**Kick-off: roll-carrying mobile robot**

Battery-cell plants want to move electrode rolls and empty cores between machines without cranes or hand trucks. We will build them a heavy-duty autonomous mobile robot, 60 a year.

**Load**
- 1,500 kg in all, possibly in one roll. There must be room for a second roll or a core.
- Rolls are up to 600 mm in diameter and 1,250 mm wide. Nothing may touch the coated foil, only the last 100 mm of each shaft end.
- Shafts are 80 to 120 mm in diameter and 1,520 to 1,680 mm long.

**Hand-over**
- The machines take shafts at centre heights from 1,200 to 1,450 mm.
- On one side of the robot their arms reach 250 mm in over its outline. On the other side, core racks reach 400 mm.
- The robot parks only roughly. It must bring the shaft into line itself.

**Travel**
- 1 m/s, with a braking path of 0.7 m or less when laden.
- Aisles are 2.4 m wide, and the robot must leave one sideways.
- Floor joints and cable covers stand up to 5 mm high.
- Outline of the robot itself when travelling: at most 2,300 x 1,800 mm, and 1,400 mm high.
- Own mass: at most 1,700 kg, for the floor plates at the doorways.
- 48 V supply; 7 hours between charges at an average of 800 W.

**Surroundings**
- Dry rooms, 15 to 40 °C. No exposed zinc or copper, since particles ruin cells.
- People walk nearby, and some will step on the middle of the robot. ISO 3691-4 applies.
- A dead robot must be towed clear.

**Our shop**
We cut, weld and machine metal. Plates much over a metre don't fit the mill; they go on a gantry that bears only light cuts. There will be no moulds or press tools.

---

**Loads to design for**

The mass budget is 1,300 kg, but a tally of the pieces comes nearer 1,470 kg. I therefore reckon with 1.5 t, or 3.0 t laden.
- Hand-over: one 1,500 kg roll hangs near the robot's edge, 7.4 kN on each shaft end.
- Stop: braking at 0.8 m/s² pushes the roll along its shaft with 1,500 x 0.8 = 1.2 kN, all on one end.

**Design decisions**

1. **Hold the shaft between two walls.** A lifting table under the roll would be simpler, but it touches the foil. Two walls stand across the chassis, each with two V-cradles 730 mm apart, so two 600 mm rolls clear each other by 130 mm. Each cradle is 50 mm wide and holds the shaft within the last 100 mm.

2. **Move the walls, not just the robot.** Cradles fixed within 250 mm of the edge would keep the roll there on every trip. Each wall instead rides on a cross slide with 340 mm of travel.
   - At hand-over the near shaft stands 593 mm off centre, 221 mm inside the outline. The far cradle comes within 337 mm of the other side.
   - For travel the slides stand at least 170 mm further in. This cuts the roll's shift of the centre of mass from 1,500 x 593 / 3,000 = 297 mm to 207 mm.
   - Moving the two slides opposite ways corrects a skewed shaft.
   - Under each cross slide, a spacing slide moves 100 mm. The stop pads stand 1,499 to 1,699 mm apart, which covers all the shafts.

3. **Drive sideways on two steered wheels.** The rounded outline sweeps about 2.53 m when it turns on the spot, so a differential drive couldn't turn in a 2.4 m aisle. Mecanum wheels go sideways, but their small rollers would take the full load over every floor joint. Two steered drives stand on one diagonal, with ±120° of steering, and four twin-wheel casters carry the rest.
   - Traction: 2 x 155 N m / 0.125 m = 2.5 kN. Rolling drag of 2% and 0.5 m/s² need 0.6 + 1.5 = 2.1 kN.
   - Speed: 460°/s on a 250 mm wheel is 1.0 m/s.
   - Steering: at the tyre's rated 1,400 kg, turning on the spot takes 0.6 x 13.7 kN x 90 mm / 4 = 185 N m. The gearmotor and its 114:19 ring gear give 250 N m.

4. **Keep six wheels down without letting the frame sag.** Each drive shares a rocker with one caster. The pivot lies 200 mm from the drive and 310 mm from the caster, so the drive takes 310/510 = 0.6 of the load. The other two casters sit on sprung arms. Soft springs would let the frame sink as a roll arrives, so disc springs hold each arm on its lower stop with 9.4 kN. I estimate 8.3 kN at most on a level floor. A caster trailing away from the pivot makes that 8.3 x 240 / 200 = 10 kN, so the robot must dock sideways or the preload rise. Otherwise the arm moves only on a hump, by up to 7 mm.

5. **Put a screw jack under each cradle.** Hydraulics would bring oil near the foil. One jack in the middle of a wall would stand 365 mm from the roll and load its guides with 7.4 x 0.365 = 2.7 kN m. A jack under each cradle is only 12 mm off the shaft's line of load, which leaves 0.09 kN m from the weight for two 45 mm columns.
   - One motor drives both jacks of a wall: 2.39 N m x 15 x 2π / 10 mm x 0.55 = 12 kN, against about 8 kN.
   - Ball screws run back, so the motor has a brake, and every hub is keyed. A safety nut backs up each ball nut.
   - Guide head, columns and jack form one unit, so the welded wall doesn't have to align the screw.
   - Bronze bushes would wear, and the columns would carry the copper out beside the foil. All bushes, the rockers' too, are therefore copper-free plastic rated at 80 MPa. A column's bush bears at most (1.2 kN x 556 / 110 + 0.8 kN) / 2 = 3.4 kN on 45 x 40 mm, or 1.9 MPa. A rocker's bears 13.7 / 0.6 / 2 + 9.1 x 90 / 318 = 14 kN on 40 x 18 mm, or 19 MPa.

6. **Make the walls deep boxes.** Two 5 mm plates stand 120 mm apart on 20 mm ribs. With the cradle raised, the stop load acts about 780 mm above the lower edge of the plates' windows: 1.2 kN x 0.78 m / 0.125 m = 7.5 kN, on 130 x 5 mm of plate, or 12 MPa. Stiffness matters more: I estimate 0.8 mm per kN at the cradle.

7. **Guide the slides on size 30 rails and 25 x 5 ball screws.** The spacing plate has three rails, so that it doesn't sag under the cross runners. The cross slide has two rails with long runners. Each 400 W gearmotor is limited to 2 kN of rated thrust. Rolling a tonne takes about 0.2 kN at 2% drag.

8. **Let the cradle find the shaft.** An acetal pad with a 120° groove centres 80 to 120 mm shafts. Its sides slope at 22° and, at a friction of 0.2, draw in a shaft that lies up to 49 - 60 x 0.2 = 37 mm aside. Higher V-blocks would catch more, but with lowered tops at 1,188 mm they would stand 48 mm too high to draw out from under a 120 mm shaft at 1,200 mm; only shafts up to about 1,560 mm long would come free as the walls open. The blocks therefore end at 1,135 mm. The end pads have a ramp 11 mm deep that leads in a shaft lying off to one side.

9. **Interlock the pose with the speed.** Above 0.1 m/s, four safety switches must see both lifts under 60 mm and both cross slides past 170 mm. Four scanners, four stop buttons and a bumper all round call the 0.8 m/s² ramp.

10. **Run no cable on a lift.** Six energy chains lie on their sides between the slide plates, and slip rings feed the steered drives. The shaft sensors sit in the fixed guide heads and look up past the cradles.

**Bought parts**

Motors, gearboxes, jacks, rails, ball screws, bearings, casters, tyres, disc springs, battery, drives, scanners and controls.

**How the pieces are made, without moulds or press tools**
- Frame: mostly 6 mm S355, laser cut, welded, then drilled and tapped, so weld distortion doesn't move the holes.
- Slide beds: 12 mm S355 with box beams. Their seats are roughed with light cuts on the gantry and ground after welding.
- Rockers: the slewing-ring seat is milled after welding.
- Slide plates: 20 mm S355, laser cut, ground to 19.5 mm and nickel plated.
- Screw-drive blocks and guide heads: 6061-T6, milled and anodised.
- Shafts, columns and gears: C45, turned, ground or hobbed.
- Covers: mostly 2 mm DC01, laser cut, bent and powder coated.
- Pads and glide plates: acetal, laser cut and milled.

**Order of assembly**
1. Weld, drill and coat the frame.
2. Fit the pivot bosses, the rockers with their drives, and the caster arms.
3. Fit the battery, field boxes and control panels.
4. Bolt down the beds and build up the slides.
5. Bolt on the wall frames, then the lift drives and the bench-run lifting units.
6. Fit hoods, bellows, casings and cradles.
7. Fit scanners, covers, decks and bumper.
8. Prove the stop circuit, zero the axes and load-test.

**Service**

The battery lifts out through the middle deck. Wheels and drive motors come off from below. A wall's outer face unscrews with the cradles in place.

**Check against the brief**

The model that follows doesn't yet have the emergency steering, deck mat, plated safety nuts and safe limit on sideways speed called for below. Its release waits for them all.

| Target | Verdict |
|---|---|
| 1,500 kg | To be tested; lift 12 kN against 8 kN |
| Shafts 1,520–1,680 mm | Met, 1,499–1,699 mm between pads |
| Rolls 600 x 1,250 mm, foil untouched | Met; at least 25 mm a side to the walls |
| Heights 1,200–1,450 mm | Met by calculation on a level floor. The cradles hold shafts from 1,182 to 1,460, and their lowered tops clear a 120 mm shaft at 1,200 by 1,200 - 60 - 1,135 = 5 mm. A 5 mm floor joint uses that up, so the docking places must be free of joints or the cradles lower. How well their low sides catch and keep a shaft has to be tested |
| Reach 250 and 400 mm | Met, 221 and 337 mm |
| Rough parking | 340 mm of travel along the walls, but only 29 mm of it beyond the arms' 250 mm reach; yaw corrected; along the longest shaft, where it lies too low for the pads' ramps, only (1,699 - 1,680) / 2 = 9.5 mm each way, so the drives must park that closely or the spacing slides move further; accuracy to be tested |
| 1 m/s | Met lengthways by calculation; missed sideways with a roll, 0.4 m/s at most, so the buyer must agree to that or the cradles need a catch over the shaft |
| Braking path 0.7 m | 1² / (2 x 0.8) = 0.63 m, which leaves 0.07 s for the response; that has to be worked out, and the whole tested |
| Sideways in 2.4 m aisles | Met: the wheels steer past 90°, and the robot is 2,070 mm long |
| 5 mm humps | Arms give 7 mm; to be tested |
| Travelling outline | Met for the robot itself, 2,070 x 1,628 x 1,257 mm; a 600 mm roll on it reaches up to 1,542 mm |
| 1,700 kg own mass | Met by tally, 1,470 kg; over my own budget |
| 7 h at 48 V | 48 x 125 / 800 = 7.5 h when new; below 93% of its capacity it misses 7 h, so the size has to be worked out for an aged battery, then tested |
| 15–40 °C | To be tested |
| No exposed zinc or copper | Outer surfaces met; the bushes are copper-free plastic, and their life is to be tested; inside the walls the four safety nuts are bare bronze and must be nickel plated |
| Step on the middle | Missed: the scanners don't see anyone there, so the mat described below must lock the robot. The deck itself bears about 200 MPa under 900 N, estimated; to be tested |
| ISO 3691-4 | To be assessed |
| 60 a year | Not shown; our shop hours have to be worked out |
| Towing | Missed when the drive wheels are left crosswise: they won't roll that way, so the steering must also turn on a dead robot, by hand or from an outside servo drive; which one has to be worked out. Otherwise to be tested; M16 tow point at the rear only; a hand-held pack lifts the wheel brakes |

**Trade-offs still open**
- With the roll raised at the edge, the robot would tip at an estimated 0.17 g. The drive on that side can give 0.12 g, hence the interlock; a tilt test has to confirm it.
- The worst runner has a static safety of only about 2 at the ends of travel; the rail maker has to approve that, or the rails must grow.
- The cradles' low sides hold a 120 mm shaft against 0.39 g across it, and braking takes 0.08 g. In a dead stop the shaft has only 12 mm to climb, so a laden robot moves sideways at 0.4 m/s at most, which lifts it 0.4² / (2 x 9.81) = 0.008 m. The buyer hasn't agreed to that speed, and only the vehicle controller enforces it; the safety controller must.
- A lowered cradle foot ends 2 mm above the casing, where it could pinch. The lift therefore creeps over its last 30 mm, and only with the scanners' field clear. The scanners miss anyone standing on the middle deck, so it needs a safety mat that locks lifts, slides and drives; its room beside the moving hoods has to be worked out.

design.py (build123d, millimetres) builds the pieces and their assembly, and ends with product, the parts list, where each made piece names the folder of its shop programs. Its other words: bodies: what moves as one, the first standing still; joins: how the copies of a body hold; joints: a tree, each at 0 in the pose drawn; stops: copies that meet at the end of a range; couples: gears, screws, belts and cables; rolls: how it runs on the floor; springs: their two ends; cables: drawn only; order: each copy with the way it comes from, and how far; show: about six seconds of the product at work; along: threaded on before the wire is fixed; slings: cloth or cord fast to two bodies; carries: the load of its use; yearly: how many are made in a year; spec: the ratings, loads, sizes and flows of such a product; drives: what moves each axis; tools: tool points with their payload. Part 1 of 6:

FILE: design.py
"""Roll-carrying mobile robot: two steered drives on rockers, two sprung casters, and two lifting walls on X and Y slides."""

import math
from contextlib import contextmanager

from build123d import *

# The chassis is alike at both ends, turned half round; its sizes are those of the rear end (+x) and the far side (+y).

# Stock
SHIM, SHEET, THICK_SHEET, THIN_PLATE, WEB, BAR, PLATE, SLAB = 1, 2, 3, 5, 6, 12, 15, 20
GRINDING = 0.5  # comes off the thickness of a plate that carries rails
GAP = 1  # half a seam between covers
EDGE_BREAK = 0.3  # ground off the cut edges of the large sheets where a hand meets them
WELD_LAND = 7  # what a lapped plate leaves free for its fillet

# Body
BODY_X, BODY_Y, DECK_Z = 985, 760, 520
WAIST_X, WAIST_Y = 935, 700
FLOOR_Z, SOLE_Z, LEDGE_Z, SEAM_Z, BAND_Z = 52, 112, 252, 272, 322
PANEL_X, PANEL_Y, HATCH_X, PANEL_LIFT = 640, 733, 352, 4  # the panels come off over the screw heads on the floor plate
UPPER_PLAN = [(GAP, -BODY_Y), (945, -BODY_Y), (BODY_X, -715), (BODY_X, 600), (978, 660), (912, 735), (780, BODY_Y), (GAP, BODY_Y)]
LOWER_PLAN = [(PANEL_X + 2, -718), (775, -BODY_Y), (960, -BODY_Y), (BODY_X, -735), (BODY_X, 600), (980, 660), (913, 735), (835, 755), (PANEL_X + 2, 718)]
CORNER_PLAN = [*LOWER_PLAN[:2], (LOWER_PLAN[2][0] - GAP, -BODY_Y)]  # beside the low scanner the lower cover parts at its corner
END_PLAN = [(LOWER_PLAN[2][0] + GAP, GAP - BODY_Y), *LOWER_PLAN[3:]]
HOOKS, HOOK, HOOK_PLAY = (670, 735), (12, 5, 6), 0.4  # the corner cover's sole hooks into the side web: neck, barb and head
TOW_NOTCH, TOW_NOTCH_X, TOW_NOTCH_Z = 48, 943, 120  # room for a DIN 580 M16 eye bolt, 63 across, to turn
LINER_END_X, LINER_END_Y = 884, 628  # the liners stop here, beside the waist scanner
SKIRT_END_X, SKIRT_END_Y = 868, 640  # the skirts stop here, beside the low scanner
COVER_PLAY, LINER_HOLE, LINER_PAD = 3, 7, 16  # the welded covers stand off each side of the frame, on rubber pads
RIM_WIDTH, RIM_Z = 38, DECK_Z - SHEET
LINER_SCREW_X, LINER_SCREW_Y, SEAM_SCREW_X, SKIRT_SCREW_X = 782, 350, 24, 655
UPPER_SCREW_Z, LOWER_SCREW_Z, SEAM_SCREW_Z, SKIRT_SCREW_Z, SKIRT_TOP_SCREW_Z, LUG_SCREW_Z = 283, 263, 395, 85, 102, 68
KEEPER, KEEPER_PITCH = (34, 14), 18
DECK_JOINT_X, DECK_OPENING_Y = 410, 693
MID_DECK_SCREWS, END_DECK_SCREWS = [(60, 740), (330, 740)], [(480, 740), (700, 740), (965, 500), (965, 170)]
DECK_RIB, DECK_RIB_X = (25, 1.5, 2 * (BODY_Y - RIM_WIDTH - 2)), (85, 385)  # box sections under the mid deck, which is stepped on
BUMPER_X, BUMPER_Y, BUMPER_R, BUMPER_HEIGHT, BUMPER_REACH, BUMPER_LIP, BUMPER_JOINT_X = 1035, 812, 120, 24, 22, 12, 700
BUMPER_CAP = (70, 2)  # each length of safety edge ends in a moulded cap, which stands a little proud

# Fittings
BUTTON_HOLE, BUTTON_Z = 22.3, 177
STOP_Y, SIDE_STOP_X, SWITCH_Y, START_Y = 468, 820, -535, -423
CAMERA_Y, CAMERA_Z, CAMERA_SLOT, CAMERA_PITCH = -35, 190, (98, 20), 70
DOCK_Y, DOCK_Z, DOCK_SIZE = -20, 309, (24, 12, 14)
SCREEN_X, SCREEN_Z, BEZEL, SCREEN, SCREEN_BODY, SCREEN_HOLES = 513, 147, (170, 116), (128, 76), (140, 98), (156, 80)
ISOLATOR_Z, ISOLATOR_STUDS, STUD_PITCH = 133, 55, 34
CHARGE_WINDOW, CHARGE_HOLES = (160, 80), (184, 60)
LAMP, LAMP_Z, LAMP_FLANGE, LAMP_STUDS, LAMP_ROOM, LAMP_PLUG = (38, 128), 418, (56, 166, 8), 148, 5, -55
SCANNER, SCANNER_BASE, SCANNER_HEAD, SCANNER_HOLES = (916, 666), (70, 55), (60, 52), 56
LOW_SCANNER = (925, -700)
SCANNER_Z = LEDGE_Z - SHEET - COVER_PLAY - SCANNER_BASE[1]  # the lower cover slides off over its base
LOW_SCANNER_Z = SOLE_Z + THICK_SHEET + COVER_PLAY + SCANNER_BASE[1]  # it hangs from here, clear of the covers
SOUNDER_X, SOUNDER, SOUNDER_BODY, SOUNDER_HOLES, RELEASE_X = 470, 96, 68, 80, 565
ANTENNA, ANTENNA_THREAD = (200, 700), 12

# Slide hoods and walls; a wall's sizes start from the middle of its lower edge
SLIDE_X, HOOD_X, HOOD_Y, HOOD_Z = 694, 181, 690, 561
APRON_IN, APRON_OUT, FLAP_Z, FLAP_END = 284, 285, 474, 150  # the aprons close the deck as the hood moves
APRON_Z = DECK_Z + 3.5  # both run close over the deck, so no edge can catch a finger; the mid deck lifts out at the widest spacing
APRON_CORNER = [(APRON_OUT, 590), (APRON_OUT - 7, 655), (APRON_OUT - 31, HOOD_Y - SHEET)]  # follows the lamp corner of the cover
WALL_LENGTH, WALL_HEIGHT, WALL_THICKNESS = 1200, 480, 135
WALL_X, WALL_Y, WALL_Z = SLIDE_X + HOOD_X - WALL_THICKNESS / 2, -172, 578
HOOD_SEAM = WALL_X - SLIDE_X  # under the wall, so that the hood comes off with the wall in place
NOTCH_Y, NOTCH_Z = 466, 22  # the wall's far end overhangs the bellows
CRADLE_PITCH, NEAR_CRADLE = 730, -411
CRADLES = (NEAR_CRADLE, NEAR_CRADLE + CRADLE_PITCH)
GREASE_SLOT, GREASE_Z, SIGHT_HOLE, SIGHT_Z = (28, 22), 419, 16, 286
FOOT, FOOT_Z = (50, 365, 45), WALL_HEIGHT + 2
CRADLE, CRADLE_Z = (50, 305, 30), FOOT_Z + FOOT[2]  # lowered, it ends 5 under a shaft of 120 that lies at 1200
RECESS, RECESS_Z = 100, 11
PAD_PITCH, SENSOR_THREAD = 76, 1
PAD, PAD_GROOVE, PAD_GROOVE_ANGLE, PAD_GROOVE_R = 12, 48, 120, (30, 20)  # the pad's V centres shafts of 70 to 138
PAD_SIDE = (32, CRADLE[2] - RECESS_Z - PAD)  # from here out the pad slopes up to the cradle's top
END_STOP, STOP_PAD, STOP_PAD_PITCH = (240, 86, BAR), (240, 43, PLATE), 180
STOP_BLOCK, STOP_SCREW_PITCH, STOP_SCREW_Z = (150, FOOT[2], 32), 52, (16, 33)  # the stop is clamped to the foot over a solid block, by two rows of screws
END_STOP_X = FOOT[0] / 2 + STOP_BLOCK[2]
STOP_TONGUE = (60, 137)  # stands behind the middle of the shaft's end
STOP_RAMP, STOP_RAMP_ANGLE = 11, 30  # leads a shaft in that lies up to 18 aside
BELLOWS_Y, BELLOWS_Z, PLEATS, PLEAT = WALL_Y + NOTCH_Y + 5, (HOOD_Z + 2, 592), 16, 9
BELLOWS_SCREW_X, BELLOWS_SCREW_Z = 150, 545
X_TRAVEL, Y_TRAVEL, Y_BACK, STROKE = 100, 340, 10, 300
SAFE_CROSS, SAFE_LIFT = 170, 60  # the zone for travelling: cross slides past the one and lifts under the other

# Frame
FRAME_X, FRAME_Y, WING, INNER_Y, WEB_BEND = WAIST_X - SHEET, WAIST_Y - SHEET, 128, 188, 15
SIDE_WEB_X, SIDE_FLANGE_X, FLANGE_WIDTH, SIDE_FLANGE_Y, INNER_FLANGE_Y = 760, 795, 40, 700, 170
SIDE_DIAPHRAGM_X, MID_DIAPHRAGM_X, MID_DIAPHRAGM_Z, FAN_Z, FAN_PITCH = 300, 403, 330, 240, 82.5
WHEEL_WELL, CASTER_WELL, SHELF_WIDTH, SHELF_Z = 440, 280, 100, 297
CASTER_SWING = 10  # a rocker's caster swings toward its pivot, and its well is so much longer on that side
FLOOR_WINDOWS = [((-890, -335), (220, 380)), ((-480, -335), (410, 660)), ((-20, 260), (220, 380))]  # beside the casters' wells, to reach the pivots from below
LIFTING_BOSS, LIFTING_THREAD, LIFTING_X, TOW_Z = (30, 45), (16, 30), 275, 85
EYE_ROOM = 70  # the cover rims are notched for a DIN 580 M16 lifting eye, 63 across, to turn
JACK_PAD, JACK_PADS, JACK_PAD_PITCH, JACK_SCREW_Y = (260, 64, 8), [(745, 720), (-655, 720)], 230, 22
POST_Y, POST_D, POST_TOP, SEAM_BOX, SEAM_BOX_Z = 160, 16, RIM_Z - DECK_RIB[0] - COVER_PLAY, (80, 60, 4), 376
BED_SCREWS = [(x, 164) for x in (425, 670, 900)] + [(x, 709) for x in (425, 600, 770)]
TRAY_X, TRAY_Y, TRAY, TRAY_SCREWS = 370, (170, 720), 4, [(340, 179), (340, 709)]
BATTERY, BATTERY_SCREWS, BATTERY_FOOT = (600, 280, 280), (650, 200), 6
CODE_CAMERA_X, CODE_CAMERA_PITCH, FIELD_BOX_X, FIELD_BOX_PITCH, EDGE_LEAD = 560, 76, 800, 96, (890, 60)
WING_MIDDLE = (FRAME_X - WING / 2, FRAME_Y - WING / 2)
LUG_TAB, FAN_SLOTS = 16, [(y, 2 * round(math.sqrt(44**2 - y**2))) for y in range(-35, 36, 14)]
BRACKET_WIDTH, BRACKET_PITCH, BRACKET_SCREW_Z, LOW_BRACKET_SCREW_Z, LEVEL_PITCH = 70, 40, 165, 215, 34

# Rocker and steered drive, from the steering axis with +y inward
DRIVE_X, DRIVE_Y, STEER_RANGE, STEER_STOP = 650, 460, 120, 125
WHEEL_D, WHEEL_WIDTH, RIM_D, RIM_BORE, RIM_WEB, WHEEL_PILOT, WHEEL_PCD = 250, 90, 200, 176, 12, 50, 80
AXLE_Z = WHEEL_D / 2
HUB_Y, HUB_R, HUB_PILOT, HUB_PCD, TRACTION_PCD = 50, 84, 95, 140, 130
TURN_Z, HUB_SHOULDER, HUB_FLANGE, CABLE_BORE, HUB_SPIGOT = 268, 6, 136, 70, 84
SLEW_BORE, SLEW_D, SLEW_HEIGHT, SLEW_SPLIT, SLEW_INNER_PCD, SLEW_OUTER_PCD = 90, 210, 25, 148, 112, 187  # crossed roller ring RU148G, counterbored for M8 from opposite faces
SLEW_Z = TURN_Z + PLATE + HUB_SHOULDER
ROCKER_Z = SLEW_Z + SLEW_HEIGHT
SLEW_SEAT, RING_DOWEL = (294, 2), (8, 30)  # the seat is milled into the welded rocker
DRIVE_PLATE_Z = ROCKER_Z - SLEW_SEAT[1]
SLIP_RING, SLIP_FLANGE, SLIP_PCD, SLIP_ARM = (68, 100), (88, 4), 80, 86
MODULE, RING_TEETH, PINION_TEETH, BACKLASH, RING_PCD = 2.5, 114, 19, 0.1, 245
PINION_Y = -MODULE * (RING_TEETH + PINION_TEETH) / 2
PINION_Z, PINION_SEAT_Z, PINION_TOP_Z, PINION_BORE = 274, 303, 310, 20
KEY, KEYWAY, KEYSEAT = (6, 6, 25), 2.8, 3.5  # DIN 6885
LOBE_R, STEER_PILOT, STEER_PCD, STEER_FLANGE, GUSSET_X = 60, 80, 100, (90, 14), 66
STOP_POST, STOP_SPIGOT, STOP_POST_R = (20, 40), (10, 12), 162
PIVOT_X, PIVOT_Z, PIVOT_D, BUSH_D, BUSH_FLANGE, ROCK = 200, 365, 40, 46, (58, 3), 2
BOSS, BOSS_HOLES, BOSS_LIP, PIVOT_BEARING, COLLAR, END_PLAY = (140, 76, 25), (110, 44), 56, (62, 22, 28), (60, 15), 0.5
RIB_Y, NOSE_X, CASTER_X, RIB_STEP_Z, PIVOT_THREAD, RIB_HOLES = 150, -250, 510, 250, (12, 24), [(0, 342), (120, 340), (300, 330), (500, 245)]
CASTER_Y, CASTER_HEIGHT, CASTER_D, CASTER_TRAIL, CASTER_HOLES, CASTER_PLATE, CASTER_PAD = 550, 205, 160, 40, (110, 80), 10, 160
ROCK_STOP_Z = PIVOT_Z - (PIVOT_Z - RIB_STEP_Z) / math.cos(math.radians(ROCK)) - (DRIVE_X - SIDE_DIAPHRAGM_X + WEB / 2 - PIVOT_X) * math.tan(math.radians(ROCK))
NOSE_STOP_Z = PIVOT_Z - (PIVOT_Z - DRIVE_PLATE_Z) * math.cos(math.radians(ROCK)) - (PIVOT_X - NOSE_X) * math.sin(math.radians(ROCK))
# A spring between each rocker's nose and the slide bed keeps the drive wheel down where the floor falls away under the rocker
SPRING_WIRE, SPRING_D, SPRING_COILS, SPRING_FREE = 8, 68, 4, 111  # 48 N/mm, 1.1 kN as fitted
SPRING_X, SPRING_Z, SPRING_SEAT = -210, DRIVE_PLATE_Z + SLAB, (50, 20)

# Caster arm, from the caster's swivel
# Its disc springs hold it on its lower stop with 9.4 kN. On a level floor the rated roll puts 8.3 kN on it at most, so the frame stays level
# at a hand-over; the arm gives only on a hump, by 7 at the caster's rated 12 kN.
# The rated roll on the near cradles leaves the centre of mass 170 inside the wheels: lifted, it would tip at 0.17 g, and the drive on that side gives 0.12 g.
ARM_Y, ARM_SWING, ARM_HOLES, GUIDE_D, GUIDE_HOLE, CAP_D = 60, 2, [(-40, 255), (60, 250), (135, 300)], 30, 36, 50
GUIDE_SPIGOT, GUIDE_THREAD, GUIDE_TOP_Z = (20, 12), (12, 38), SHELF_Z + BAR
DISC, DISCS, STACK_Z = (63, 31, 3), 20, CASTER_HEIGHT + PLATE  # DIN 2093, in series: 96 free, 77 fitted
ARM_TOP_Z = PIVOT_Z - (PIVOT_Z - SHELF_Z) * math.cos(math.radians(ARM_SWING)) - (PIVOT_X + SHELF_WIDTH / 2) * math.sin(math.radians(ARM_SWING))

# Slides
NECK, NECK_HOLES, NECKS = (96, 100, 25), (72, 54), (-205, 125)
SLIDE_PLATE, GUIDE_HEIGHT, RAIL = SLAB - GRINDING, 42, (28, 26)
Y_PLATE_Z = WALL_Z - NECK[2] - SLIDE_PLATE
X_PLATE_Z = Y_PLATE_Z - GUIDE_HEIGHT - SLIDE_PLATE
BED_SEAT, RAIL_SEAT, DRIVE_SEAT = 2, 32, 144  # milled and ground across the welded bed; the inner wall of a rail's seat aligns it
SEAT_Z = X_PLATE_Z - GUIDE_HEIGHT
BED_TOP = SEAT_Z + BED_SEAT
FRAME_TOP = BED_TOP - BAR
WEB_TOP = FRAME_TOP - BAR
BED_X, BED_BEAMS, BED_BEAM, SENSOR_LEAD_Y = 400, (560, 790), (40, 4, 480), 86
PLATE_X, Y_PLATE_Y, DRIVE_WINDOW, FLAP_SCREW_X = 166, (-470, 170), 70, (80, 140)
RAIL_PITCH, BLOCK_HOLES, SLIM_BLOCK_HOLES = 80, (52, 72), (60, 40)  # size 30 profile rail; the cross runners are long, and slim to leave the chain a lane beside them
RUNNER, LONG_RUNNER = 98, 120
RUNNER_FLANGE, SLIM_RUNNER_THREAD = 16, 10  # a flanged runner is tapped right through, a slim one blind
X_RAIL_Y, X_RAIL_X, X_RAIL_END, X_RAIL_HOLES = 380, 419, 25, 6
MID_RAIL_Y = 120  # a third rail, on the near side of the screw, keeps the spacing plate from sagging under the cross runners
Y_RAIL_X, Y_RAIL_Y, Y_RAIL_END, Y_RAIL_HOLES, Y_BLOCKS = 112, -495, 15, 12, (-420, 20)
RAIL_PIN, RAIL_PIN_Y, RAIL_PIN_RISE = (6, 20), (-455, -100, 380), 5  # each cross rail is pushed against three pins
X_SCREW_X, Y_SCREW_Y, SCREW_LEAD = 649, -260, 5
# A screw drive's sizes run along its axis from the inner face of the bearing block
AXIS_RISE, BLOCK_BODY, BLOCK_EARS, NUT_EARS, EAR, NUT_EAR, EAR_PITCH, EAR_DOWEL, EAR_DOWEL_PITCH = 3, (64, 60), 136, 120, 23, 20, 96, (6, 30), 122
BEARING_BLOCK, MOTOR_BLOCK, TAIL_BLOCK, NUT_BLOCK, MOTOR_U, BUFFER, NUT_LENGTH = 34, 16, 22, 40, -120, 10, 50
FLANGE_PCD, GEARBOX_FLANGE, NUT_PCD, NUT_SCREW_PITCH, SENSOR_PITCH = 70, 15, 51, 22, 28
THRUST_PAIR, THRUST_RELIEF, TAIL_SEAT, TAIL_RELIEF, SCREW_HOLE, GEARBOX_PILOT, NUT_D = (47, 28), 38, (39.98, 14), 32, 27, 50, 40
SENSOR_BOX, SENSOR_BOX_PITCH = (20, 410), 76
SENSOR, SENSOR_FOOT, SENSOR_GAP = (18, 20), 8, 2  # limit sensors and zone switches: side and height of the head
END_ZONE = 14  # a limit sensor marks so much of the travel, over which the axis creeps to its end
CROSS_ZONE = (EAR_PITCH / 2, Y_PLATE_Y[1] + SAFE_CROSS)  # the cross plate covers this switch all through the zone for travelling

# Energy chains lie on their sides between the plates
CHAIN, CHAIN_R, CHAIN_WALL, CHAIN_LINKS, CHAIN_RISE, CHAIN_END, CHAIN_TAB, CHAIN_SCREW_PITCH = (24, 34), 100, 3, 10, 17.5, 30, 21, 16
# From the middle of the bend: the length of the fixed and of the moving strand, and the gap between the plates
SPACING_CHAIN, CROSS_CHAIN = (95, 35, X_PLATE_Z - BED_TOP), (70, 270, GUIDE_HEIGHT)
FAR_CHAIN, NEAR_CHAIN, CROSS_CHAIN_AT = (95, 210), (95, -585), (55.5, 400)  # the middle of each bend, from the middle of the slide
GLIDE, GLIDE_Y, GLIDE_R, GLIDE_LEDGE, GLIDE_PITCH = (294, 210, 4), 572, 20, 12, 150  # let in flush where the cross chain's bend runs

# Wall frame: a welded box with a tower under each cradle
BOX_WIDTH, BOX_Z, SOLE_NEAR_Y, RIB_PITCH, TOWER_WINDOW = 120, 100, -594, 264, (140, (125, 295))
FRONT_X = WALL_THICKNESS / 2 - SHEET - THIN_PLATE
BACK_X, BOX_X, MOTOR_Y = FRONT_X - BOX_WIDTH, FRONT_X - BOX_WIDTH / 2, sum(CRADLES) / 2
FEED_X, FEED_Y = SLIDE_X + CROSS_CHAIN_AT[0] + CHAIN_R - WALL_X, (224, 242)
FACE_FLANGE, FACE_TOP_SCREWS, FACE_LOW_SCREWS = 25, [(52, y) for y in (-570, -200, 110, 530)], [(y, 24) for y in (-480, MOTOR_Y, 390)]

# Lift: one motor, and under each cradle a unit of guide head, two columns and a worm screw jack; a unit's sizes start from its screw
JACK_X, WORM_OFFSET, JACK_AXIS_Z, JACK_FLANGE_Z, JACK_STUB, JACK_RATIO, LIFT_LEAD = -12, 36, 48, (75, 89), 122, 15, 10
LINE_X = JACK_X + WORM_OFFSET
HEAD, HEAD_SCREW_PITCH, HEAD_FOOT, PILLAR_FOOT = (100, 290, 150), 72, 30, 40
HEAD_Z = WALL_HEIGHT - SHEET - HEAD[2]
COLUMN_D, COLUMN_PITCH, COLUMN_SPIGOT, COLUMN_THREAD, GUIDE_BUSH, GUIDE_FLANGE = 45, 180, (20, 8), (10, 30), (50, 40), (58, 3)
COLUMN_Z = HEAD_Z - STROKE - 1
PILLAR_D, PILLARS, PILLAR_THREAD = 16, (36, 108), (8, 24)
SAFETY_NUT, LIFT_NUT_FLANGE, LIFT_NUT_PCD, LIFT_NUT_D, TUBE_D, TUBE_PLAY = (90, 16), 15, 65, 50, 80, 3
LIFT_NUT_Z = JACK_FLANGE_Z[1] + SAFETY_NUT[1]
TUBE_Z = LIFT_NUT_Z + LIFT_NUT_FLANGE
SHAFT_SENSOR_X, SHAFT_SENSOR, SHAFT_SENSOR_PITCH, BEAM_SLOT = -46, (8, 24, 14), 40, (20, 4.5)  # it stands on the shaft's line, in a notch of the guide head
SENSOR_NOTCH, SENSOR_LEAD, CASING_SCREW, GREASE_HOLE = (18, 116, 16), (-39, 48), (-38, 100), 12
CROSS_SHAFT_D, COUPLING, COUPLING_HUB, LINE_KEY, LINE_KEYSEAT, LINE_KEYWAY = 14, (30, 50), 19, (5, 5, 14), 3, 2.3  # keys to DIN 6885
BEVEL, BEVEL_STUB, BEVEL_FLANGE, BEVEL_HOLES, LIFT_MOTOR_PILOT, LIFT_MOTOR_PCD = 60, 50, (80, 156, 12), (52, 136), 70, 90
LIFT_SENSOR_Z, WALL_BOX_X, SHIMS = (40, COLUMN_Z + SAFE_LIFT, COLUMN_Z + STROKE - END_ZONE), -38, 3  # lower limit, zone switch, upper limit; shims set the gap to the column
DOWEL, DOWEL_X, DOWEL_PITCH, CRADLE_SCREW_PITCH = (10, 30), 10, 150, 260

# Cable clamps: the cables that each holds
CLAMPS, CLAMP_RISE, LANE = {"Cable clamp": (8, 6), "Large cable clamp": (6, 6, 6, 7)}, 8, 10
FORK_CLAMPS = {"Large cable clamp": (0, 100), "Cable clamp": (62, -58)}
GROMMET_HOLE = 20

# The second pin of each pair of dowels is a diamond pin
# Its head bears on two narrow lands across the line of the pair, so the holes' distance may be off by 0.06 or more
DIAMOND_PINS = {EAR_DOWEL: (10, 1), RING_DOWEL: (15, 1.5), DOWEL: (13, 2)}  # length of the shank, width of the head's lands
DIAMOND_PLAY, DIAMOND_FLANK = 0.03, 30
DIAMOND_PRESS = 0.02  # its shank is p6, in an H7 hole
PIN_COLLAR, COLLAR_SEAT = (2, 2), (3, 2.2)  # over the pin's diameter, and high: its collar is caught in a counterbore between the two pieces

# ISO metric threads: pitch, clearance hole, cap head, key. Every screw and nut goes in with medium threadlocker.
PITCH = {3: 0.5, 4: 0.7, 5: 0.8, 6: 1, 8: 1.25, 10: 1.5, 12: 1.75, 16: 2}
CLEAR = {3: 3.4, 4: 4.5, 5: 5.5, 6: 6.6, 8: 9, 10: 11, 12: 13.5, 16: 17.5}
CAP_HEAD = {3: 5.5, 4: 7, 5: 8.5, 6: 10, 8: 13, 10: 16, 12: 18}
HEX_KEY = {3: 2.5, 4: 3, 5: 4, 6: 5, 8: 6, 10: 8, 12: 10}
SUNK_HEAD = 2.24  # ISO 10642, in diameters

UP, DOWN, EAST, WEST, NORTH, SOUTH = (0, 0, 1), (0, 0, -1), (1, 0, 0), (-1, 0, 0), (0, 1, 0), (0, -1, 0)
CUT, BOTH, CENTRE = Mode.SUBTRACT, (1, -1), [(0, 0)]


# ---------------------------------------------------------------- patterns and features


def circle_of(count, pcd, start=0, at=(0, 0)):
    angles = [math.radians(start + 360 * k / count) for k in range(count)]
    return [(at[0] + pcd / 2 * math.cos(a), at[1] + pcd / 2 * math.sin(a)) for a in angles]


def corners(length, width, at=(0, 0)):
    """The corners of a rectangle; two points if one side is 0."""
    return sorted({(at[0] + i * length / 2, at[1] + j * width / 2) for i in BOTH for j in BOTH})


def both_sides(points):
    return [(x, side * y) for x, y in points for side in BOTH]


def both_ends(points):
    return [(end * x, y) for x, y in points for end in BOTH]


def half_round(points):
    return [(end * x, end * y) for x, y in points for end in BOTH]


def facing(origin, normal):
    """A plane whose x is level and whose y points up; x is east if the plane itself is level."""
    across = Vector(UP).cross(Vector(normal))
    return Plane(origin=origin, x_dir=across if across.length > 1e-6 else EAST, z_dir=normal)


UNDERSIDE = facing((0, 0, 0), DOWN)


def inset(path, distance):
    """An open path moved to its left."""
    normals = [Vector(a[1] - b[1], b[0] - a[0]).normalized() for a, b in zip(path, path[1:])]
    shifts = [(m + n) * (distance / (1 + m.dot(n))) for m, n in zip(normals[:1] + normals, normals + normals[-1:])]
    return [(p[0] + s.X, p[1] + s.Y) for p, s in zip(path, shifts)]


def bent(path, radius, left=0, right=0):
    """The path with a radius on each corner, and so much more where it turns left or right."""
    turns = [(b[0] - a[0]) * (c[1] - b[1]) - (b[1] - a[1]) * (c[0] - b[0]) for a, b, c in zip(path, path[1:], path[2:])]
    return [path[0], *[(*p, radius + (left if turn > 0 else right)) for p, turn in zip(path[1:], turns)], path[-1]]


def contour(points, mode=Mode.ADD):
    """A polygon in the open sketch; a third number rounds that corner."""
    face = Face(Wire.make_polygon([Vector(*p[:2]) for p in points]))
    for radius in sorted({p[2] for p in points if len(p) > 2}):
        spots = [Vector(*p[:2]) for p in points if p[2:] == (radius,)]
        face = face.fillet_2d(radius, [v for v in face.vertices() if any((Vector(v) - s).length < 1e-4 for s in spots)])
    add(face, mode=mode)


def strip(path, thickness, radius=None):
    """The section of bent sheet, left of the path; the inner radius is one thickness unless it is given."""
    radius = radius or thickness
    contour(bent(path, radius, left=thickness) + bent(inset(path, thickness), radius, right=thickness)[::-1])


def oblong(x, y, radius=0, mode=Mode.ADD):
    with Locations((sum(x) / 2, sum(y) / 2)):
        size = abs(x[1] - x[0]), abs(y[1] - y[0])
        RectangleRounded(*size, radius, mode=mode) if radius else Rectangle(*size, mode=mode)


def span(size, middle=0):
    return middle - size / 2, middle + size / 2


def windows(xs, ys, radius=15):
    for x in xs:
        for y in ys:
            oblong(x, y, radius, CUT)


def holes(d, at=CENTRE):
    with Locations(*at):
        Circle(d / 2, mode=CUT)


def block(x, y, z, mode=Mode.ADD):
    with Locations((sum(x) / 2, sum(y) / 2, sum(z) / 2)):
        Box(abs(x[1] - x[0]), abs(y[1] - y[0]), abs(z[1] - z[0]), mode=mode)


def rod(d, z, at=CENTRE, plane=Plane.XY, mode=Mode.ADD):
    with Locations(*[plane.location * Pos(x, y, sum(z) / 2) for x, y in at]):
        Cylinder(d / 2, abs(z[1] - z[0]), mode=mode)


def prism(points, z, plane=Plane.XY, mode=Mode.ADD):
    with BuildSketch(plane.offset(z[0])) as section:
        contour(points)
    extrude(section.sketch, amount=z[1] - z[0], dir=plane.z_dir, mode=mode)


def revolved(profile, at=CENTRE, plane=Plane.XY, mode=Mode.ADD):
    """(radius, z) turned about the plane's normal at each point."""
    with BuildSketch(Plane.XZ) as section:
        contour(profile)
    with Locations(*[plane.location * Pos(*p) for p in at]):
        add(Solid.revolve(section.sketch.face(), 360, Axis.Z), mode=mode)


def drill(d, depth, at, plane):
    rod(d, (-depth, 0), at, plane, CUT)


def blind_tap(d, depth, at, plane):
    """A thread, and under it three pitches of the tapping drill with its point."""
    core, floor = (d - PITCH[d]) / 2, -depth - 3 * PITCH[d]
    revolved([(0, 0), (d / 2, 0), (d / 2, -depth), (core, -depth), (core, floor), (0, floor - 0.6 * core)], at, plane, CUT)


def dowel_hole(d, depth, at, plane):
    """Reamed, over the point of its drill."""
    revolved([(0, 0), (d / 2, 0), (d / 2, -depth), (0, -depth - 0.3 * d)], at, plane, CUT)


def collar_seat(d, at, plane):
    """For the collar of a diamond pin."""
    drill(d + COLLAR_SEAT[0], COLLAR_SEAT[1], at, plane)


def counterbore(d, through, at, plane, depth=None):
    drill(CLEAR[d], through, at, plane)
    drill(CAP_HEAD[d] + 2, depth or d + 1, at, plane)


def countersink(d, through, at, plane):
    head, hole = SUNK_HEAD * d / 2, CLEAR[d] / 2
    revolved([(0, 0), (head, 0), (hole, hole - head), (hole, -through), (0, -through)], at, plane, CUT)


def seat(d, depth, plane, at=CENTRE):
    """A bore with a lead-in."""
    revolved([(0, 0), (d / 2 + 0.5, 0), (d / 2, -0.5), (d / 2, -depth), (0, -depth)], at, plane, CUT)


def tube_profile(bore, outside, z, edge=0.5):
    """A ring's half section with a lead-in on all four edges."""
    r, R, (a, b) = bore / 2, outside / 2, z
    return [(r, a + edge), (r + edge, a), (R - edge, a), (R, a + edge), (R, b - edge), (R - edge, b), (r + edge, b), (r, b - edge)]


def rectangle(length, width, at=(0, 0), radius=0):
    points = [(at[0] + i * length / 2, at[1] + j * width / 2) for i, j in ((1, 1), (-1, 1), (-1, -1), (1, -1))]
    return [(*p, radius) for p in points] if radius else points


def octagon(side, corner):
    a, b = side / 2, side / 2 - corner
    return [(a, -b), (a, b), (b, a), (-b, a), (-a, b), (-a, -b), (-b, -a), (b, -a)]


# ---------------------------------------------------------------- covers

END_FACE, FAR_FACE, NEAR_FACE = facing((BODY_X, 0, 0), EAST), facing((0, BODY_Y, 0), NORTH), facing((0, -BODY_Y, 0), SOUTH)
LAMP_A, LAMP_B = Vector(UPPER_PLAN[4]), Vector(UPPER_PLAN[5])
LAMP_FACE = facing((LAMP_A + LAMP_B) / 2 + Vector(0, 0, LAMP_Z), (LAMP_B - LAMP_A).cross(Vector(UP)).normalized())
LINER_END, WAIST_NEAR, WAIST_FAR = facing((WAIST_X, 0, 0), EAST), facing((0, -WAIST_Y, 0), SOUTH), facing((0, WAIST_Y, 0), NORTH)
LINER_Y, LINER_NEAR, LINER_FAR = WAIST_Y + COVER_PLAY, WAIST_NEAR.offset(COVER_PLAY), WAIST_FAR.offset(COVER_PLAY)
SCANNER_SCREWS = corners(SCANNER_HOLES * math.sqrt(2), 0)
SCANNER_ROOM = SCANNER_HEAD[0] + 2 * COVER_PLAY


def long_liner(start):
    return [(start, -LINER_Y), (WAIST_X, -LINER_Y), (WAIST_X, LINER_END_Y)]


def web_plan(start, clear=0):
    """The outside of the frame round one end, with its sides and corners moved out by clear."""
    side, x, y = FRAME_Y + clear, FRAME_X - WING + clear, FRAME_Y - WING + 2 * clear
    return [(start, -side), (x, -side), (FRAME_X, -y), (FRAME_X, y), (x, side), (start, side)]


def make_upper_band():
    with BuildPart() as part:
        with BuildSketch(Plane.XY.offset(BAND_Z)):
            strip(UPPER_PLAN, SHEET)
        extrude(amount=DECK_Z - BAND_Z)
        prism(rectangle(LAMP[0] + 0.6, LAMP[1] + 0.6, radius=2), (-4, 1), LAMP_FACE, CUT)
        drill(3, 4, corners(0, LAMP_STUDS), LAMP_FACE)  # for flush clinch studs
        drill(CLEAR[4], 4, [(SEAM_SCREW_X, SEAM_SCREW_Z)], NEAR_FACE)
        drill(CLEAR[4], 4, [(-SEAM_SCREW_X, SEAM_SCREW_Z)], FAR_FACE)
    return part.part


def band_plate(plan):
    """In the open sketch: the plate between a cover band and the frame."""
    contour(bent(inset(plan, SHEET), SHEET) + web_plan(plan[0][0] + GAP, COVER_PLAY)[::-1])


def make_soffit():
    with BuildPart() as part:
        with BuildSketch():
            band_plate(UPPER_PLAN)
        extrude(amount=SHEET)
    return part.part


def make_cover_rim():  # the deck lies on it
    with BuildPart() as part:
        with BuildSketch():
            contour(bent(inset(UPPER_PLAN, SHEET), SHEET) + inset(UPPER_PLAN, RIM_WIDTH)[::-1])
            holes(EYE_ROOM, both_sides([(LIFTING_X, SIDE_FLANGE_Y)]))
            holes(5, both_sides(MID_DECK_SCREWS + END_DECK_SCREWS))
        extrude(amount=THIN_PLATE)
    return part.part


def dock_notch(middle):
    return rectangle(DOCK_SIZE[0] + 4, 2 * (BAND_Z - DOCK_Z) + DOCK_SIZE[2] + 4, (middle, BAND_Z))


def make_upper_liner():
    with BuildPart() as part:
        with BuildSketch(Plane.XY.offset(SEAM_Z + GAP)):
            strip(long_liner(GAP), SHEET)
        extrude(amount=BAND_Z - SEAM_Z - GAP)
        drill(LINER_HOLE, 4, both_ends([(LINER_SCREW_Y, UPPER_SCREW_Z)]), LINER_END)
        drill(LINER_HOLE, 4, [(SEAM_SCREW_X, UPPER_SCREW_Z), (LINER_SCREW_X, UPPER_SCREW_Z)], LINER_NEAR)
        prism(dock_notch(DOCK_Y), (-4, 1), LINER_END, CUT)
        prism(dock_notch(0), (-4, 1), LINER_NEAR, CUT)
    return part.part


def make_upper_side_liner():
    with BuildPart() as part:
        with BuildSketch():
            oblong((GAP, LINER_END_X), (SEAM_Z + GAP, BAND_Z))
            contour(dock_notch(0), CUT)
            holes(LINER_HOLE, [(SEAM_SCREW_X, UPPER_SCREW_Z), (LINER_SCREW_X, UPPER_SCREW_Z)])
        extrude(amount=SHEET)
    return part.part


def make_lower_band():
    with BuildPart() as part:
        with BuildSketch(Plane.XY.offset(SOLE_Z)):
            strip(END_PLAN, SHEET)
        extrude(amount=LEDGE_Z - SOLE_Z)
        drill(BUTTON_HOLE, 4, [(y, BUTTON_Z) for y in (STOP_Y, SWITCH_Y, START_Y)], END_FACE)
        with BuildSketch(END_FACE), Locations((CAMERA_Y, CAMERA_Z)):
            SlotOverall(*CAMERA_SLOT)
        extrude(amount=-4, mode=CUT)
    return part.part


def make_tow_band():
    with BuildPart() as part:
        add(make_lower_band())
        prism(rectangle(TOW_NOTCH, 2 * (TOW_NOTCH_Z - SOLE_Z), (0, SOLE_Z), 4), (-4, 1), END_FACE, CUT)
    return part.part


def make_corner_band():
    with BuildPart() as part:
        with BuildSketch(Plane.XY.offset(SOLE_Z)):
            strip(CORNER_PLAN, SHEET)
        extrude(amount=LEDGE_Z - SOLE_Z)
        drill(BUTTON_HOLE, 4, [(SIDE_STOP_X, BUTTON_Z)], NEAR_FACE)
    return part.part


def make_ledge():
    with BuildPart() as part:
        with BuildSketch():
            band_plate(LOWER_PLAN)
            oblong((0, FRAME_X), (-BODY_Y, 0), mode=CUT)
            holes(SCANNER_ROOM, [SCANNER])  # open to the frame, so that the cover comes off with the scanner in place
            oblong((FRAME_X - 2 * WING, SCANNER[0]), span(SCANNER_ROOM, SCANNER[1]), mode=CUT)
        extrude(amount=SHEET)
    return part.part


def make_corner_ledge():
    with BuildPart() as part:
        with BuildSketch():
            band_plate(LOWER_PLAN)
            oblong((0, FRAME_X - GAP), (-BODY_Y, 0), mode=Mode.INTERSECT)
        extrude(amount=SHEET)
    return part.part


def make_cover_sole():
    x, y = LOW_SCANNER
    with BuildPart() as part:
        with BuildSketch():
            band_plate(LOWER_PLAN)
            oblong((0, x), (-BODY_Y, y + SCANNER_ROOM / 2), mode=CUT)
            holes(SCANNER_ROOM, [LOW_SCANNER])
            oblong((TOW_NOTCH_X, 2 * BODY_X), span(TOW_NOTCH), 4, CUT)
        extrude(amount=THICK_SHEET)
    return part.part


def make_corner_sole():
    """It slides toward the end until its hooks are free, and then off to the side, past the scanner's head."""
    (x, y), (neck, barb, head), r = LOW_SCANNER, HOOK, SCANNER_ROOM / 2
    outside, inside = -FRAME_Y - HOOK_PLAY, WEB - FRAME_Y + HOOK_PLAY
    with BuildPart() as part:
        with BuildSketch():
            band_plate(LOWER_PLAN)
            oblong((0, x - GAP), (-BODY_Y, y + r - GAP), mode=Mode.INTERSECT)
            contour([(x, y - r), (x, 0), (x - r - barb, 0), (x - r - barb, y - r, r)], CUT)
            for u in HOOKS:
                oblong(span(3 * neck, u), (-LINER_Y, outside))
                oblong(span(neck, u), (outside, inside))
                oblong((u - neck / 2 - barb, u + neck / 2), (inside, inside + head))
        extrude(amount=THICK_SHEET)
    return part.part


def make_lower_liner():
    with BuildPart() as part:
        with BuildSketch():
            oblong((-LINER_Y, LINER_END_Y), (LEDGE_Z, SEAM_Z))
            holes(LINER_HOLE, both_ends([(LINER_SCREW_Y, LOWER_SCREW_Z)]))
        extrude(amount=SHEET)
    return part.part


def side_liner(end):
    with BuildPart() as part:
        with BuildSketch():
            oblong((PANEL_X + 3, end), (LEDGE_Z, SEAM_Z))
            holes(LINER_HOLE, [(LINER_SCREW_X, LOWER_SCREW_Z)])
        extrude(amount=SHEET)
    return part.part


def make_lower_side_liner():
    return side_liner(LINER_END_X)


def make_corner_liner():
    return side_liner(FRAME_X - GAP)


def make_end_skirt():
    plan = [(WAIST_X, -SKIRT_END_Y), (WAIST_X, WAIST_Y - WING + 3), (WAIST_X - WING + 3, WAIST_Y), (PANEL_X - 20, WAIST_Y)]
    with BuildPart() as part:
        with BuildSketch(Plane.XY.offset(FLOOR_Z + GAP)):
            strip(plan, SHEET)
        extrude(amount=SOLE_Z - FLOOR_Z - 2 * GAP)
        drill(CLEAR[5], 4, both_ends([(LINER_SCREW_Y, SKIRT_TOP_SCREW_Z)]), LINER_END)
        drill(CLEAR[5], 4, [(-SKIRT_SCREW_X, SKIRT_SCREW_Z), (-LINER_SCREW_X, SKIRT_TOP_SCREW_Z)], WAIST_FAR)
    return part.part


def make_tow_skirt():
    with BuildPart() as part:
        add(make_end_skirt())
        drill(37, 4, [(0, TOW_Z)], LINER_END)  # for the collar of a DIN 580 M16 eye bolt
    return part.part


def make_side_skirt():
    with BuildPart() as part:
        with BuildSketch():
            oblong((PANEL_X - 20, SKIRT_END_X), (FLOOR_Z + GAP, SOLE_Z - GAP), 2)
            holes(CLEAR[5], [(SKIRT_SCREW_X, SKIRT_SCREW_Z), (LINER_SCREW_X, SKIRT_TOP_SCREW_Z)])
        extrude(amount=SHEET)
    return part.part


PANEL_MIDDLE, PANEL_LENGTH = (HATCH_X + PANEL_X) / 2, PANEL_X - HATCH_X - 2 * GAP
PANEL_SCREW = PANEL_MIDDLE - HATCH_X - KEEPER_PITCH / 2
PANEL_FACE = facing((0, PANEL_Y, 0), NORTH)


def side_cover(length, screw_x):
    """In the open part: a face with a ledge, and a lip that lies on the side web."""
    with BuildSketch(Plane.YZ) as section:
        strip([(PANEL_Y, FLOOR_Z + PANEL_LIFT), (PANEL_Y, LEDGE_Z), (WAIST_Y, LEDGE_Z), (WAIST_Y, SEAM_Z)], SHEET)
    extrude(section.sketch, amount=length / 2, both=True)
    drill(CLEAR[5], 4, both_ends([(screw_x, LOWER_SCREW_Z)]), WAIST_FAR)


def panel(keeper):
    side_cover(PANEL_LENGTH, PANEL_SCREW)
    drill(CLEAR[5], 4, [(keeper * PANEL_SCREW, LUG_SCREW_Z)], PANEL_FACE)


def make_side_panel():
    middle = (PANEL_MIDDLE - SOUNDER_X, SCREEN_Z)
    with BuildPart() as part:
        panel(1)
        prism(rectangle(SOUNDER_BODY + 1, SOUNDER_BODY + 1, middle, 2), (-4, 1), PANEL_FACE, CUT)
        drill(CLEAR[4], 4, corners(SOUNDER_HOLES, SOUNDER_HOLES, middle), PANEL_FACE)
        drill(BUTTON_HOLE, 4, [(PANEL_MIDDLE - RELEASE_X, SCREEN_Z)], PANEL_FACE)
    return part.part


def make_left_panel():
    with BuildPart() as part:
        panel(-1)
    return part.part


def make_screen_panel():
    middle = (PANEL_MIDDLE - SCREEN_X, SCREEN_Z)
    with BuildPart() as part:
        panel(1)
        prism(rectangle(SCREEN_BODY[0] + 1, SCREEN_BODY[1] + 1, middle, 2), (-4, 1), PANEL_FACE, CUT)
        drill(CLEAR[4], 4, corners(*SCREEN_HOLES, middle), PANEL_FACE)
    return part.part


def hatch():
    side_cover(2 * (HATCH_X - GAP), HATCH_X - KEEPER_PITCH / 2)
    drill(CLEAR[5], 4, both_ends([(HATCH_X - KEEPER_PITCH / 2, LUG_SCREW_Z)]), PANEL_FACE)


def make_switch_hatch():
    with BuildPart() as part:
        hatch()
        drill(BUTTON_HOLE, 4, [(0, ISOLATOR_Z)], PANEL_FACE)
    return part.part


def make_charge_hatch():
    with BuildPart() as part:
        hatch()
        prism(rectangle(*CHARGE_WINDOW, (0, ISOLATOR_Z), 2), (-4, 1), PANEL_FACE, CUT)
        drill(CLEAR[5], 4, corners(*CHARGE_HOLES, (0, ISOLATOR_Z)), PANEL_FACE)
    return part.part


def make_hatch_keeper():
    with BuildPart() as part:
        with BuildSketch():
            RectangleRounded(*KEEPER, 3)
            holes(CLEAR[5], corners(KEEPER_PITCH, 0))
        extrude(amount=SHEET)
    return part.part


def make_mid_deck():
    with BuildPart() as part:
        with BuildSketch():
            RectangleRounded(2 * (DECK_JOINT_X - GAP), 2 * (BODY_Y - 3), 2)
            holes(CLEAR[5], both_ends(both_sides(MID_DECK_SCREWS)))
            holes(ANTENNA_THREAD + 0.5, [ANTENNA])
        extrude(amount=SHEET)
    return part.part


def make_deck_rib():
    side, wall, length = DECK_RIB
    with BuildPart() as part:
        box_section(length, side, side, wall)
    return part.part


def make_end_deck():
    with BuildPart() as part:
        with BuildSketch():
            contour(inset([(DECK_JOINT_X, -BODY_Y), *UPPER_PLAN[1:-1], (DECK_JOINT_X, BODY_Y)], 3))
            edge = [(SLIDE_X + x - X_TRAVEL - 2, y) for x, y in APRON_CORNER]  # under the apron wherever the hood stands
            half = edge[:2] + [(edge[2][0], edge[2][1] - 2), (edge[2][0], DECK_OPENING_Y), (0, DECK_OPENING_Y)]
            contour(half + [(x, -y) for x, y in half[::-1]], CUT)
            holes(CLEAR[5], both_sides(END_DECK_SCREWS))
        extrude(amount=SHEET)
    return part.part


def make_lamp_lens():
    width, height, thickness = LAMP_FLANGE
    with BuildPart() as part:
        prism(rectangle(width, height, radius=4), (-thickness, 0))
        prism(rectangle(*LAMP, radius=2), (0, SHEET + 1))
        prism(rectangle(*LAMP, radius=6), (-thickness, LAMP_ROOM - thickness), mode=CUT)  # room for the LEDs
        drill(CLEAR[3], thickness, corners(0, LAMP_STUDS), Plane.XY)
    return part.part


def make_lamp_board():
    with BuildPart() as part:
        with BuildSketch():
            Rectangle(*LAMP_FLANGE[:2])
            holes(3.2, corners(0, LAMP_STUDS))
        extrude(amount=1.6)
    return part.part


# ---------------------------------------------------------------- hoods, casings and cradles


FLAP_SCREWS = both_ends([(x, X_PLATE_Z + SLIDE_PLATE / 2) for x in FLAP_SCREW_X])

def hood_half(side, mirrored=False):
    """The rear hood inside (-1) or outside (1) its seam; the front hood is its mirror image."""
    x, y, z = HOOD_X - SHEET, HOOD_Y - SHEET, HOOD_Z - SHEET
    slot = (WALL_Y + NECKS[0] - NECK[1] / 2 - Y_BACK - 4, WALL_Y + FEED_Y[1] + Y_TRAVEL + 5)
    with BuildPart() as part:
        with BuildSketch(Plane.XZ):
            strip([(-APRON_IN, APRON_Z), (-x, APRON_Z), (-x, z), (x, z), (x, APRON_Z), (APRON_OUT, APRON_Z)], SHEET)
        extrude(amount=y - SHEET, both=True)
        with BuildSketch(Plane.YZ):
            strip([(-y, FLAP_Z), (-y, z), (y, z), (y, FLAP_Z)], SHEET)
        extrude(amount=x - SHEET, both=True)
        block((FLAP_END, x), span(2 * HOOD_Y), (FLAP_Z, APRON_Z), CUT)
        for end in BOTH:
            prism([(u, end * v) for u, v in [*APRON_CORNER, (APRON_OUT, y)]], (APRON_Z, APRON_Z + SHEET), mode=CUT)
            drill(CLEAR[5], 4, FLAP_SCREWS, facing((0, end * HOOD_Y, 0), (0, end, 0)))
        drill(6.4, 4, both_ends([(BELLOWS_SCREW_X, BELLOWS_SCREW_Z)]), facing((0, HOOD_Y, 0), NORTH))  # for M5 clinch nuts
        with BuildSketch(Plane.XY.offset(z)):
            oblong(span(NECK[0] + 6, HOOD_SEAM), slot, 5)
        extrude(amount=SHEET, mode=CUT)
        block((HOOD_SEAM + side * GAP / 2, -side * 2 * HOOD_X), span(2 * HOOD_Y), (FLAP_Z, HOOD_Z), CUT)
        if mirrored:
            mirror(about=Plane.YZ, mode=Mode.REPLACE)
    return part.part


def make_rear_hood():
    return hood_half(-1)


def make_rear_hood_side():
    return hood_half(1)


def make_front_hood():
    return hood_half(-1, mirrored=True)


def make_front_hood_side():
    return hood_half(1, mirrored=True)


HEAD_SPOTS = [(JACK_X, y) for y in CRADLES]
COLUMN_SPOTS, TUBE_SCREWS = corners(0, COLUMN_PITCH), corners(0, LIFT_NUT_PCD)
CASING_SCREWS = [(x + u, y + v) for x, y in HEAD_SPOTS for u, v in both_sides([CASING_SCREW])]
SHAFT_SENSORS = [(x + SHAFT_SENSOR_X, y) for x, y in HEAD_SPOTS]


def outer_face(mirrored):
    """The service cover of a wall; it lies in the wrap, and comes off with the cradles in place."""
    x, y, top = WALL_THICKNESS / 2, WALL_LENGTH / 2 - 2 * SHEET, WALL_HEIGHT - SHEET
    face = facing((x, 0, 0), EAST)
    with BuildPart() as part:
        with BuildSketch(Plane.XZ):
            strip([(x, 0), (x, top), (x - FACE_FLANGE, top)], SHEET)
        extrude(amount=y, both=True)
        with BuildSketch(face):
            oblong((NOTCH_Y, y), (0, NOTCH_Z))
            with Locations(*[(v, GREASE_Z) for v in CRADLES]):
                SlotOverall(*GREASE_SLOT, rotation=90)
        extrude(amount=-SHEET, mode=CUT)
        drill(SIGHT_HOLE, SHEET, [(v, SIGHT_Z) for v in CRADLES], face)
        drill(CLEAR[4], SHEET, FACE_LOW_SCREWS, face)
        drill(6.4, SHEET, FACE_TOP_SCREWS, Plane.XY.offset(top))  # for M5 clinch nuts
        if mirrored:
            mirror(about=Plane.YZ, mode=Mode.REPLACE)
    return part.part


def make_outer_face():
    return outer_face(False)


def make_front_outer_face():
    return outer_face(True)


def make_inner_face():
    y, r = WALL_LENGTH / 2, 2 * SHEET
    with BuildPart() as part:
        with BuildSketch():
            contour([(-y, 0), (NOTCH_Y, 0), (NOTCH_Y, NOTCH_Z), (y, NOTCH_Z), (y, WALL_HEIGHT, r), (-y, WALL_HEIGHT, r)])
            holes(SIGHT_HOLE / 2, [(CRADLES[1], SIGHT_Z)])
        extrude(amount=SHEET)
    return part.part


def casing_wrap(mirrored):
    """Top and ends of a wall; it is welded to the inner face and ground flush."""
    y, top = WALL_LENGTH / 2, Plane.XY.offset(WALL_HEIGHT)
    with BuildPart() as part:
        with BuildSketch(Plane.YZ.offset(SHEET - WALL_THICKNESS / 2)):
            strip([(y, NOTCH_Z), (y, WALL_HEIGHT), (-y, WALL_HEIGHT), (-y, 0)], SHEET)
        extrude(amount=WALL_THICKNESS - SHEET)
        drill(TUBE_D + TUBE_PLAY, SHEET, HEAD_SPOTS, top)  # only smooth rounds pass the top, with no room for a finger
        drill(COLUMN_D + TUBE_PLAY, SHEET, [(u, v + w) for u, v in HEAD_SPOTS for _, w in COLUMN_SPOTS], top)
        with BuildSketch(top):
            with Locations(*SHAFT_SENSORS):
                SlotOverall(*BEAM_SLOT, rotation=90)  # bares the sensor's emitter and its receiver
        extrude(amount=-SHEET, mode=CUT)
        drill(CLEAR[5], SHEET, CASING_SCREWS + FACE_TOP_SCREWS, top)
        if mirrored:
            mirror(about=Plane.YZ, mode=Mode.REPLACE)
    return part.part


def make_casing_wrap():
    return casing_wrap(False)


def make_front_casing_wrap():
    return casing_wrap(True)


CRADLE_DOWELS = corners(0, DOWEL_PITCH, (DOWEL_X, 0))
STOP_SCREWS = [(k * STOP_SCREW_PITCH / 2, STOP_SCREW_Z[(k + 1) % 2]) for k in range(-2, 3)]


def make_cradle_foot():
    x, y, z = FOOT
    columns = [(JACK_X, v) for _, v in COLUMN_SPOTS]
    with BuildPart() as part:
        block(span(x), span(y), (0, z))
        top = Plane.XY.offset(z)
        counterbore(COLUMN_THREAD[0], z, columns, top)
        rod(COLUMN_SPIGOT[0], (0, COLUMN_SPIGOT[1] + 1), columns, mode=CUT)
        counterbore(8, z, [(JACK_X, v) for _, v in TUBE_SCREWS], top)
        dowel_hole(DOWEL[0], DOWEL[1] / 2 + 2, CRADLE_DOWELS, top)
        collar_seat(DOWEL[0], CRADLE_DOWELS, top)
        drill(12, z, corners(0, CRADLE_SCREW_PITCH), top)
        blind_tap(10, 19, STOP_SCREWS, facing((x / 2, 0, 0), EAST))
    return part.part


def make_cradle():
    x, y, z = CRADLE
    half = [(y / 2, 0), (y / 2, z), (RECESS / 2, z), (RECESS / 2, RECESS_Z)]
    with BuildPart() as part:
        prism(half + [(-u, v) for u, v in half[::-1]], span(x), Plane.YZ)
        counterbore(12, z, corners(0, CRADLE_SCREW_PITCH), Plane.XY.offset(z))
        dowel_hole(DOWEL[0], DOWEL[1] / 2 + 2, CRADLE_DOWELS, facing((0, 0, 0), DOWN))
        drill(5, RECESS_Z, corners(0, PAD_PITCH), Plane.XY.offset(RECESS_Z))
    return part.part


def make_cradle_pad():
    half, (hollow, shoulder), (start, rise) = PAD_GROOVE / 2, PAD_GROOVE_R, PAD_SIDE
    end, apex, top = RECESS / 2 - 1, PAD - half / math.tan(math.radians(PAD_GROOVE_ANGLE / 2)), PAD + rise
    with BuildPart() as part:
        prism([(-end, 0), (end, 0), (end, PAD), (half, PAD, shoulder), (0, apex, hollow), (-half, PAD, shoulder), (-end, PAD)], span(CRADLE[0]), Plane.YZ)
        for side in BOTH:
            prism([(side * start, PAD), (side * end, PAD), (side * end, top)], span(CRADLE[0]), Plane.YZ)
        counterbore(5, top, corners(0, PAD_PITCH), Plane.XY.offset(top), top - 4)
    return part.part


STOP_TOP = END_STOP[1] + 2
STOP_PAD_SCREWS = corners(STOP_PAD_PITCH, 0, (0, STOP_TOP - STOP_PAD[1] / 2)) + [(0, STOP_TOP + 14)]
STOP_RAMP_Z = STOP_TONGUE[1] - STOP_RAMP / math.tan(math.radians(STOP_RAMP_ANGLE))


def stop_outline(width, bottom):
    half = [(width / 2, bottom, 2), (width / 2, STOP_TOP, 2), (STOP_TONGUE[0] / 2, STOP_TOP, 4), (STOP_TONGUE[0] / 2, STOP_TONGUE[1], 4)]
    contour(half + [(-u, v, r) for u, v, r in half[::-1]])


def make_end_stop():
    width, height, thickness = END_STOP
    with BuildPart() as part:
        with BuildSketch():
            stop_outline(width, STOP_TOP - height)
        extrude(amount=thickness)
        countersink(10, thickness, STOP_SCREWS, Plane.XY.offset(thickness))
        countersink(5, thickness, STOP_PAD_SCREWS, Plane.XY.offset(thickness))
    return part.part


def make_stop_pad():
    """It stands on the block, covers the tongue too, and slopes off toward its top; the shaft's end meets the face z = 0."""
    width, height, thickness = STOP_PAD
    with BuildPart() as part:
        with BuildSketch():
            stop_outline(width, STOP_TOP - height)
            holes(5, STOP_PAD_SCREWS)
        extrude(amount=thickness)
        prism([(STOP_RAMP_Z, 0), (STOP_TONGUE[1], 0), (STOP_TONGUE[1], STOP_RAMP)], span(width), Plane.YZ, CUT)
    return part.part


def make_stop_block():
    length, height, thickness = STOP_BLOCK
    with BuildPart() as part:
        block(span(length), (0, height), (0, thickness))
        drill(CLEAR[10], thickness, STOP_SCREWS, Plane.XY.offset(thickness))
    return part.part


def make_bellows():
    """Pleated, open underneath."""

    def section(k):
        shrink = PLEAT * (k % 2)
        x, (low, high), y = HOOD_X - SHEET - shrink, BELLOWS_Z, k * (HOOD_Y - BELLOWS_Y) / (2 * PLEATS)
        path = [(x, low), (x, high - shrink), (-x, high - shrink), (-x, low)]
        return Wire.make_polygon([(u, y, v) for u, v in path + inset(path, 1)[::-1]])

    with BuildPart() as part:
        add(Solid.make_loft([section(k) for k in range(2 * PLEATS + 1)], ruled=True))
    return part.part


def make_bellows_end():
    with BuildPart() as part:
        with BuildSketch():
            oblong(span(2 * (HOOD_X - SHEET)), (BELLOWS_SCREW_Z - 10, BELLOWS_Z[1]))
            holes(CLEAR[5], both_ends([(BELLOWS_SCREW_X, BELLOWS_SCREW_Z)]))
        extrude(amount=SHEET)
    return part.part


BELLOWS_TOW = corners(70, 0, (0, PLATE / 2))


def make_bellows_tow_plate():
    with BuildPart() as part:
        with BuildSketch():
            oblong(span(2 * (HOOD_X - SHEET), SLIDE_X - WALL_X), [z - WALL_Z for z in BELLOWS_Z])
            holes(CLEAR[5], BELLOWS_TOW)
        extrude(amount=THICK_SHEET)
    return part.part


# ---------------------------------------------------------------- bought fittings that show


def bumper_section(proud=0):
    """In the open sketch, x outward from the floor plate's edge: a hollow rubber nose, and jaws that grip the plate."""
    # The jaws have a sprung steel core; they are drawn as they sit
    r, nose, jaw = BUMPER_HEIGHT / 2 + proud, BUMPER_REACH + proud, WEB / 2 - 0.1
    contour([(-BUMPER_LIP, jaw), (0, jaw), (0, -jaw), (-BUMPER_LIP, -jaw), (-BUMPER_LIP, -jaw - 3), (0, -r), (nose, -r, r - 1), (nose, r, r - 1), (0, r), (-BUMPER_LIP, jaw + 3)])
    holes(14, [(BUMPER_REACH / 2, 0)])


def bumper_cap(plane):
    with BuildSketch(plane) as section:
        bumper_section(BUMPER_CAP[1])
    extrude(section.sketch, amount=BUMPER_CAP[0], dir=plane.z_dir)


def make_side_bumper():
    end = BUMPER_JOINT_X - GAP
    with BuildPart() as part:
        with BuildSketch(Plane.YZ):
            bumper_section()
        extrude(amount=end - BUMPER_CAP[0], both=True)
        for x in (-end, end - BUMPER_CAP[0]):
            bumper_cap(Plane.YZ.offset(x))
    return part.part
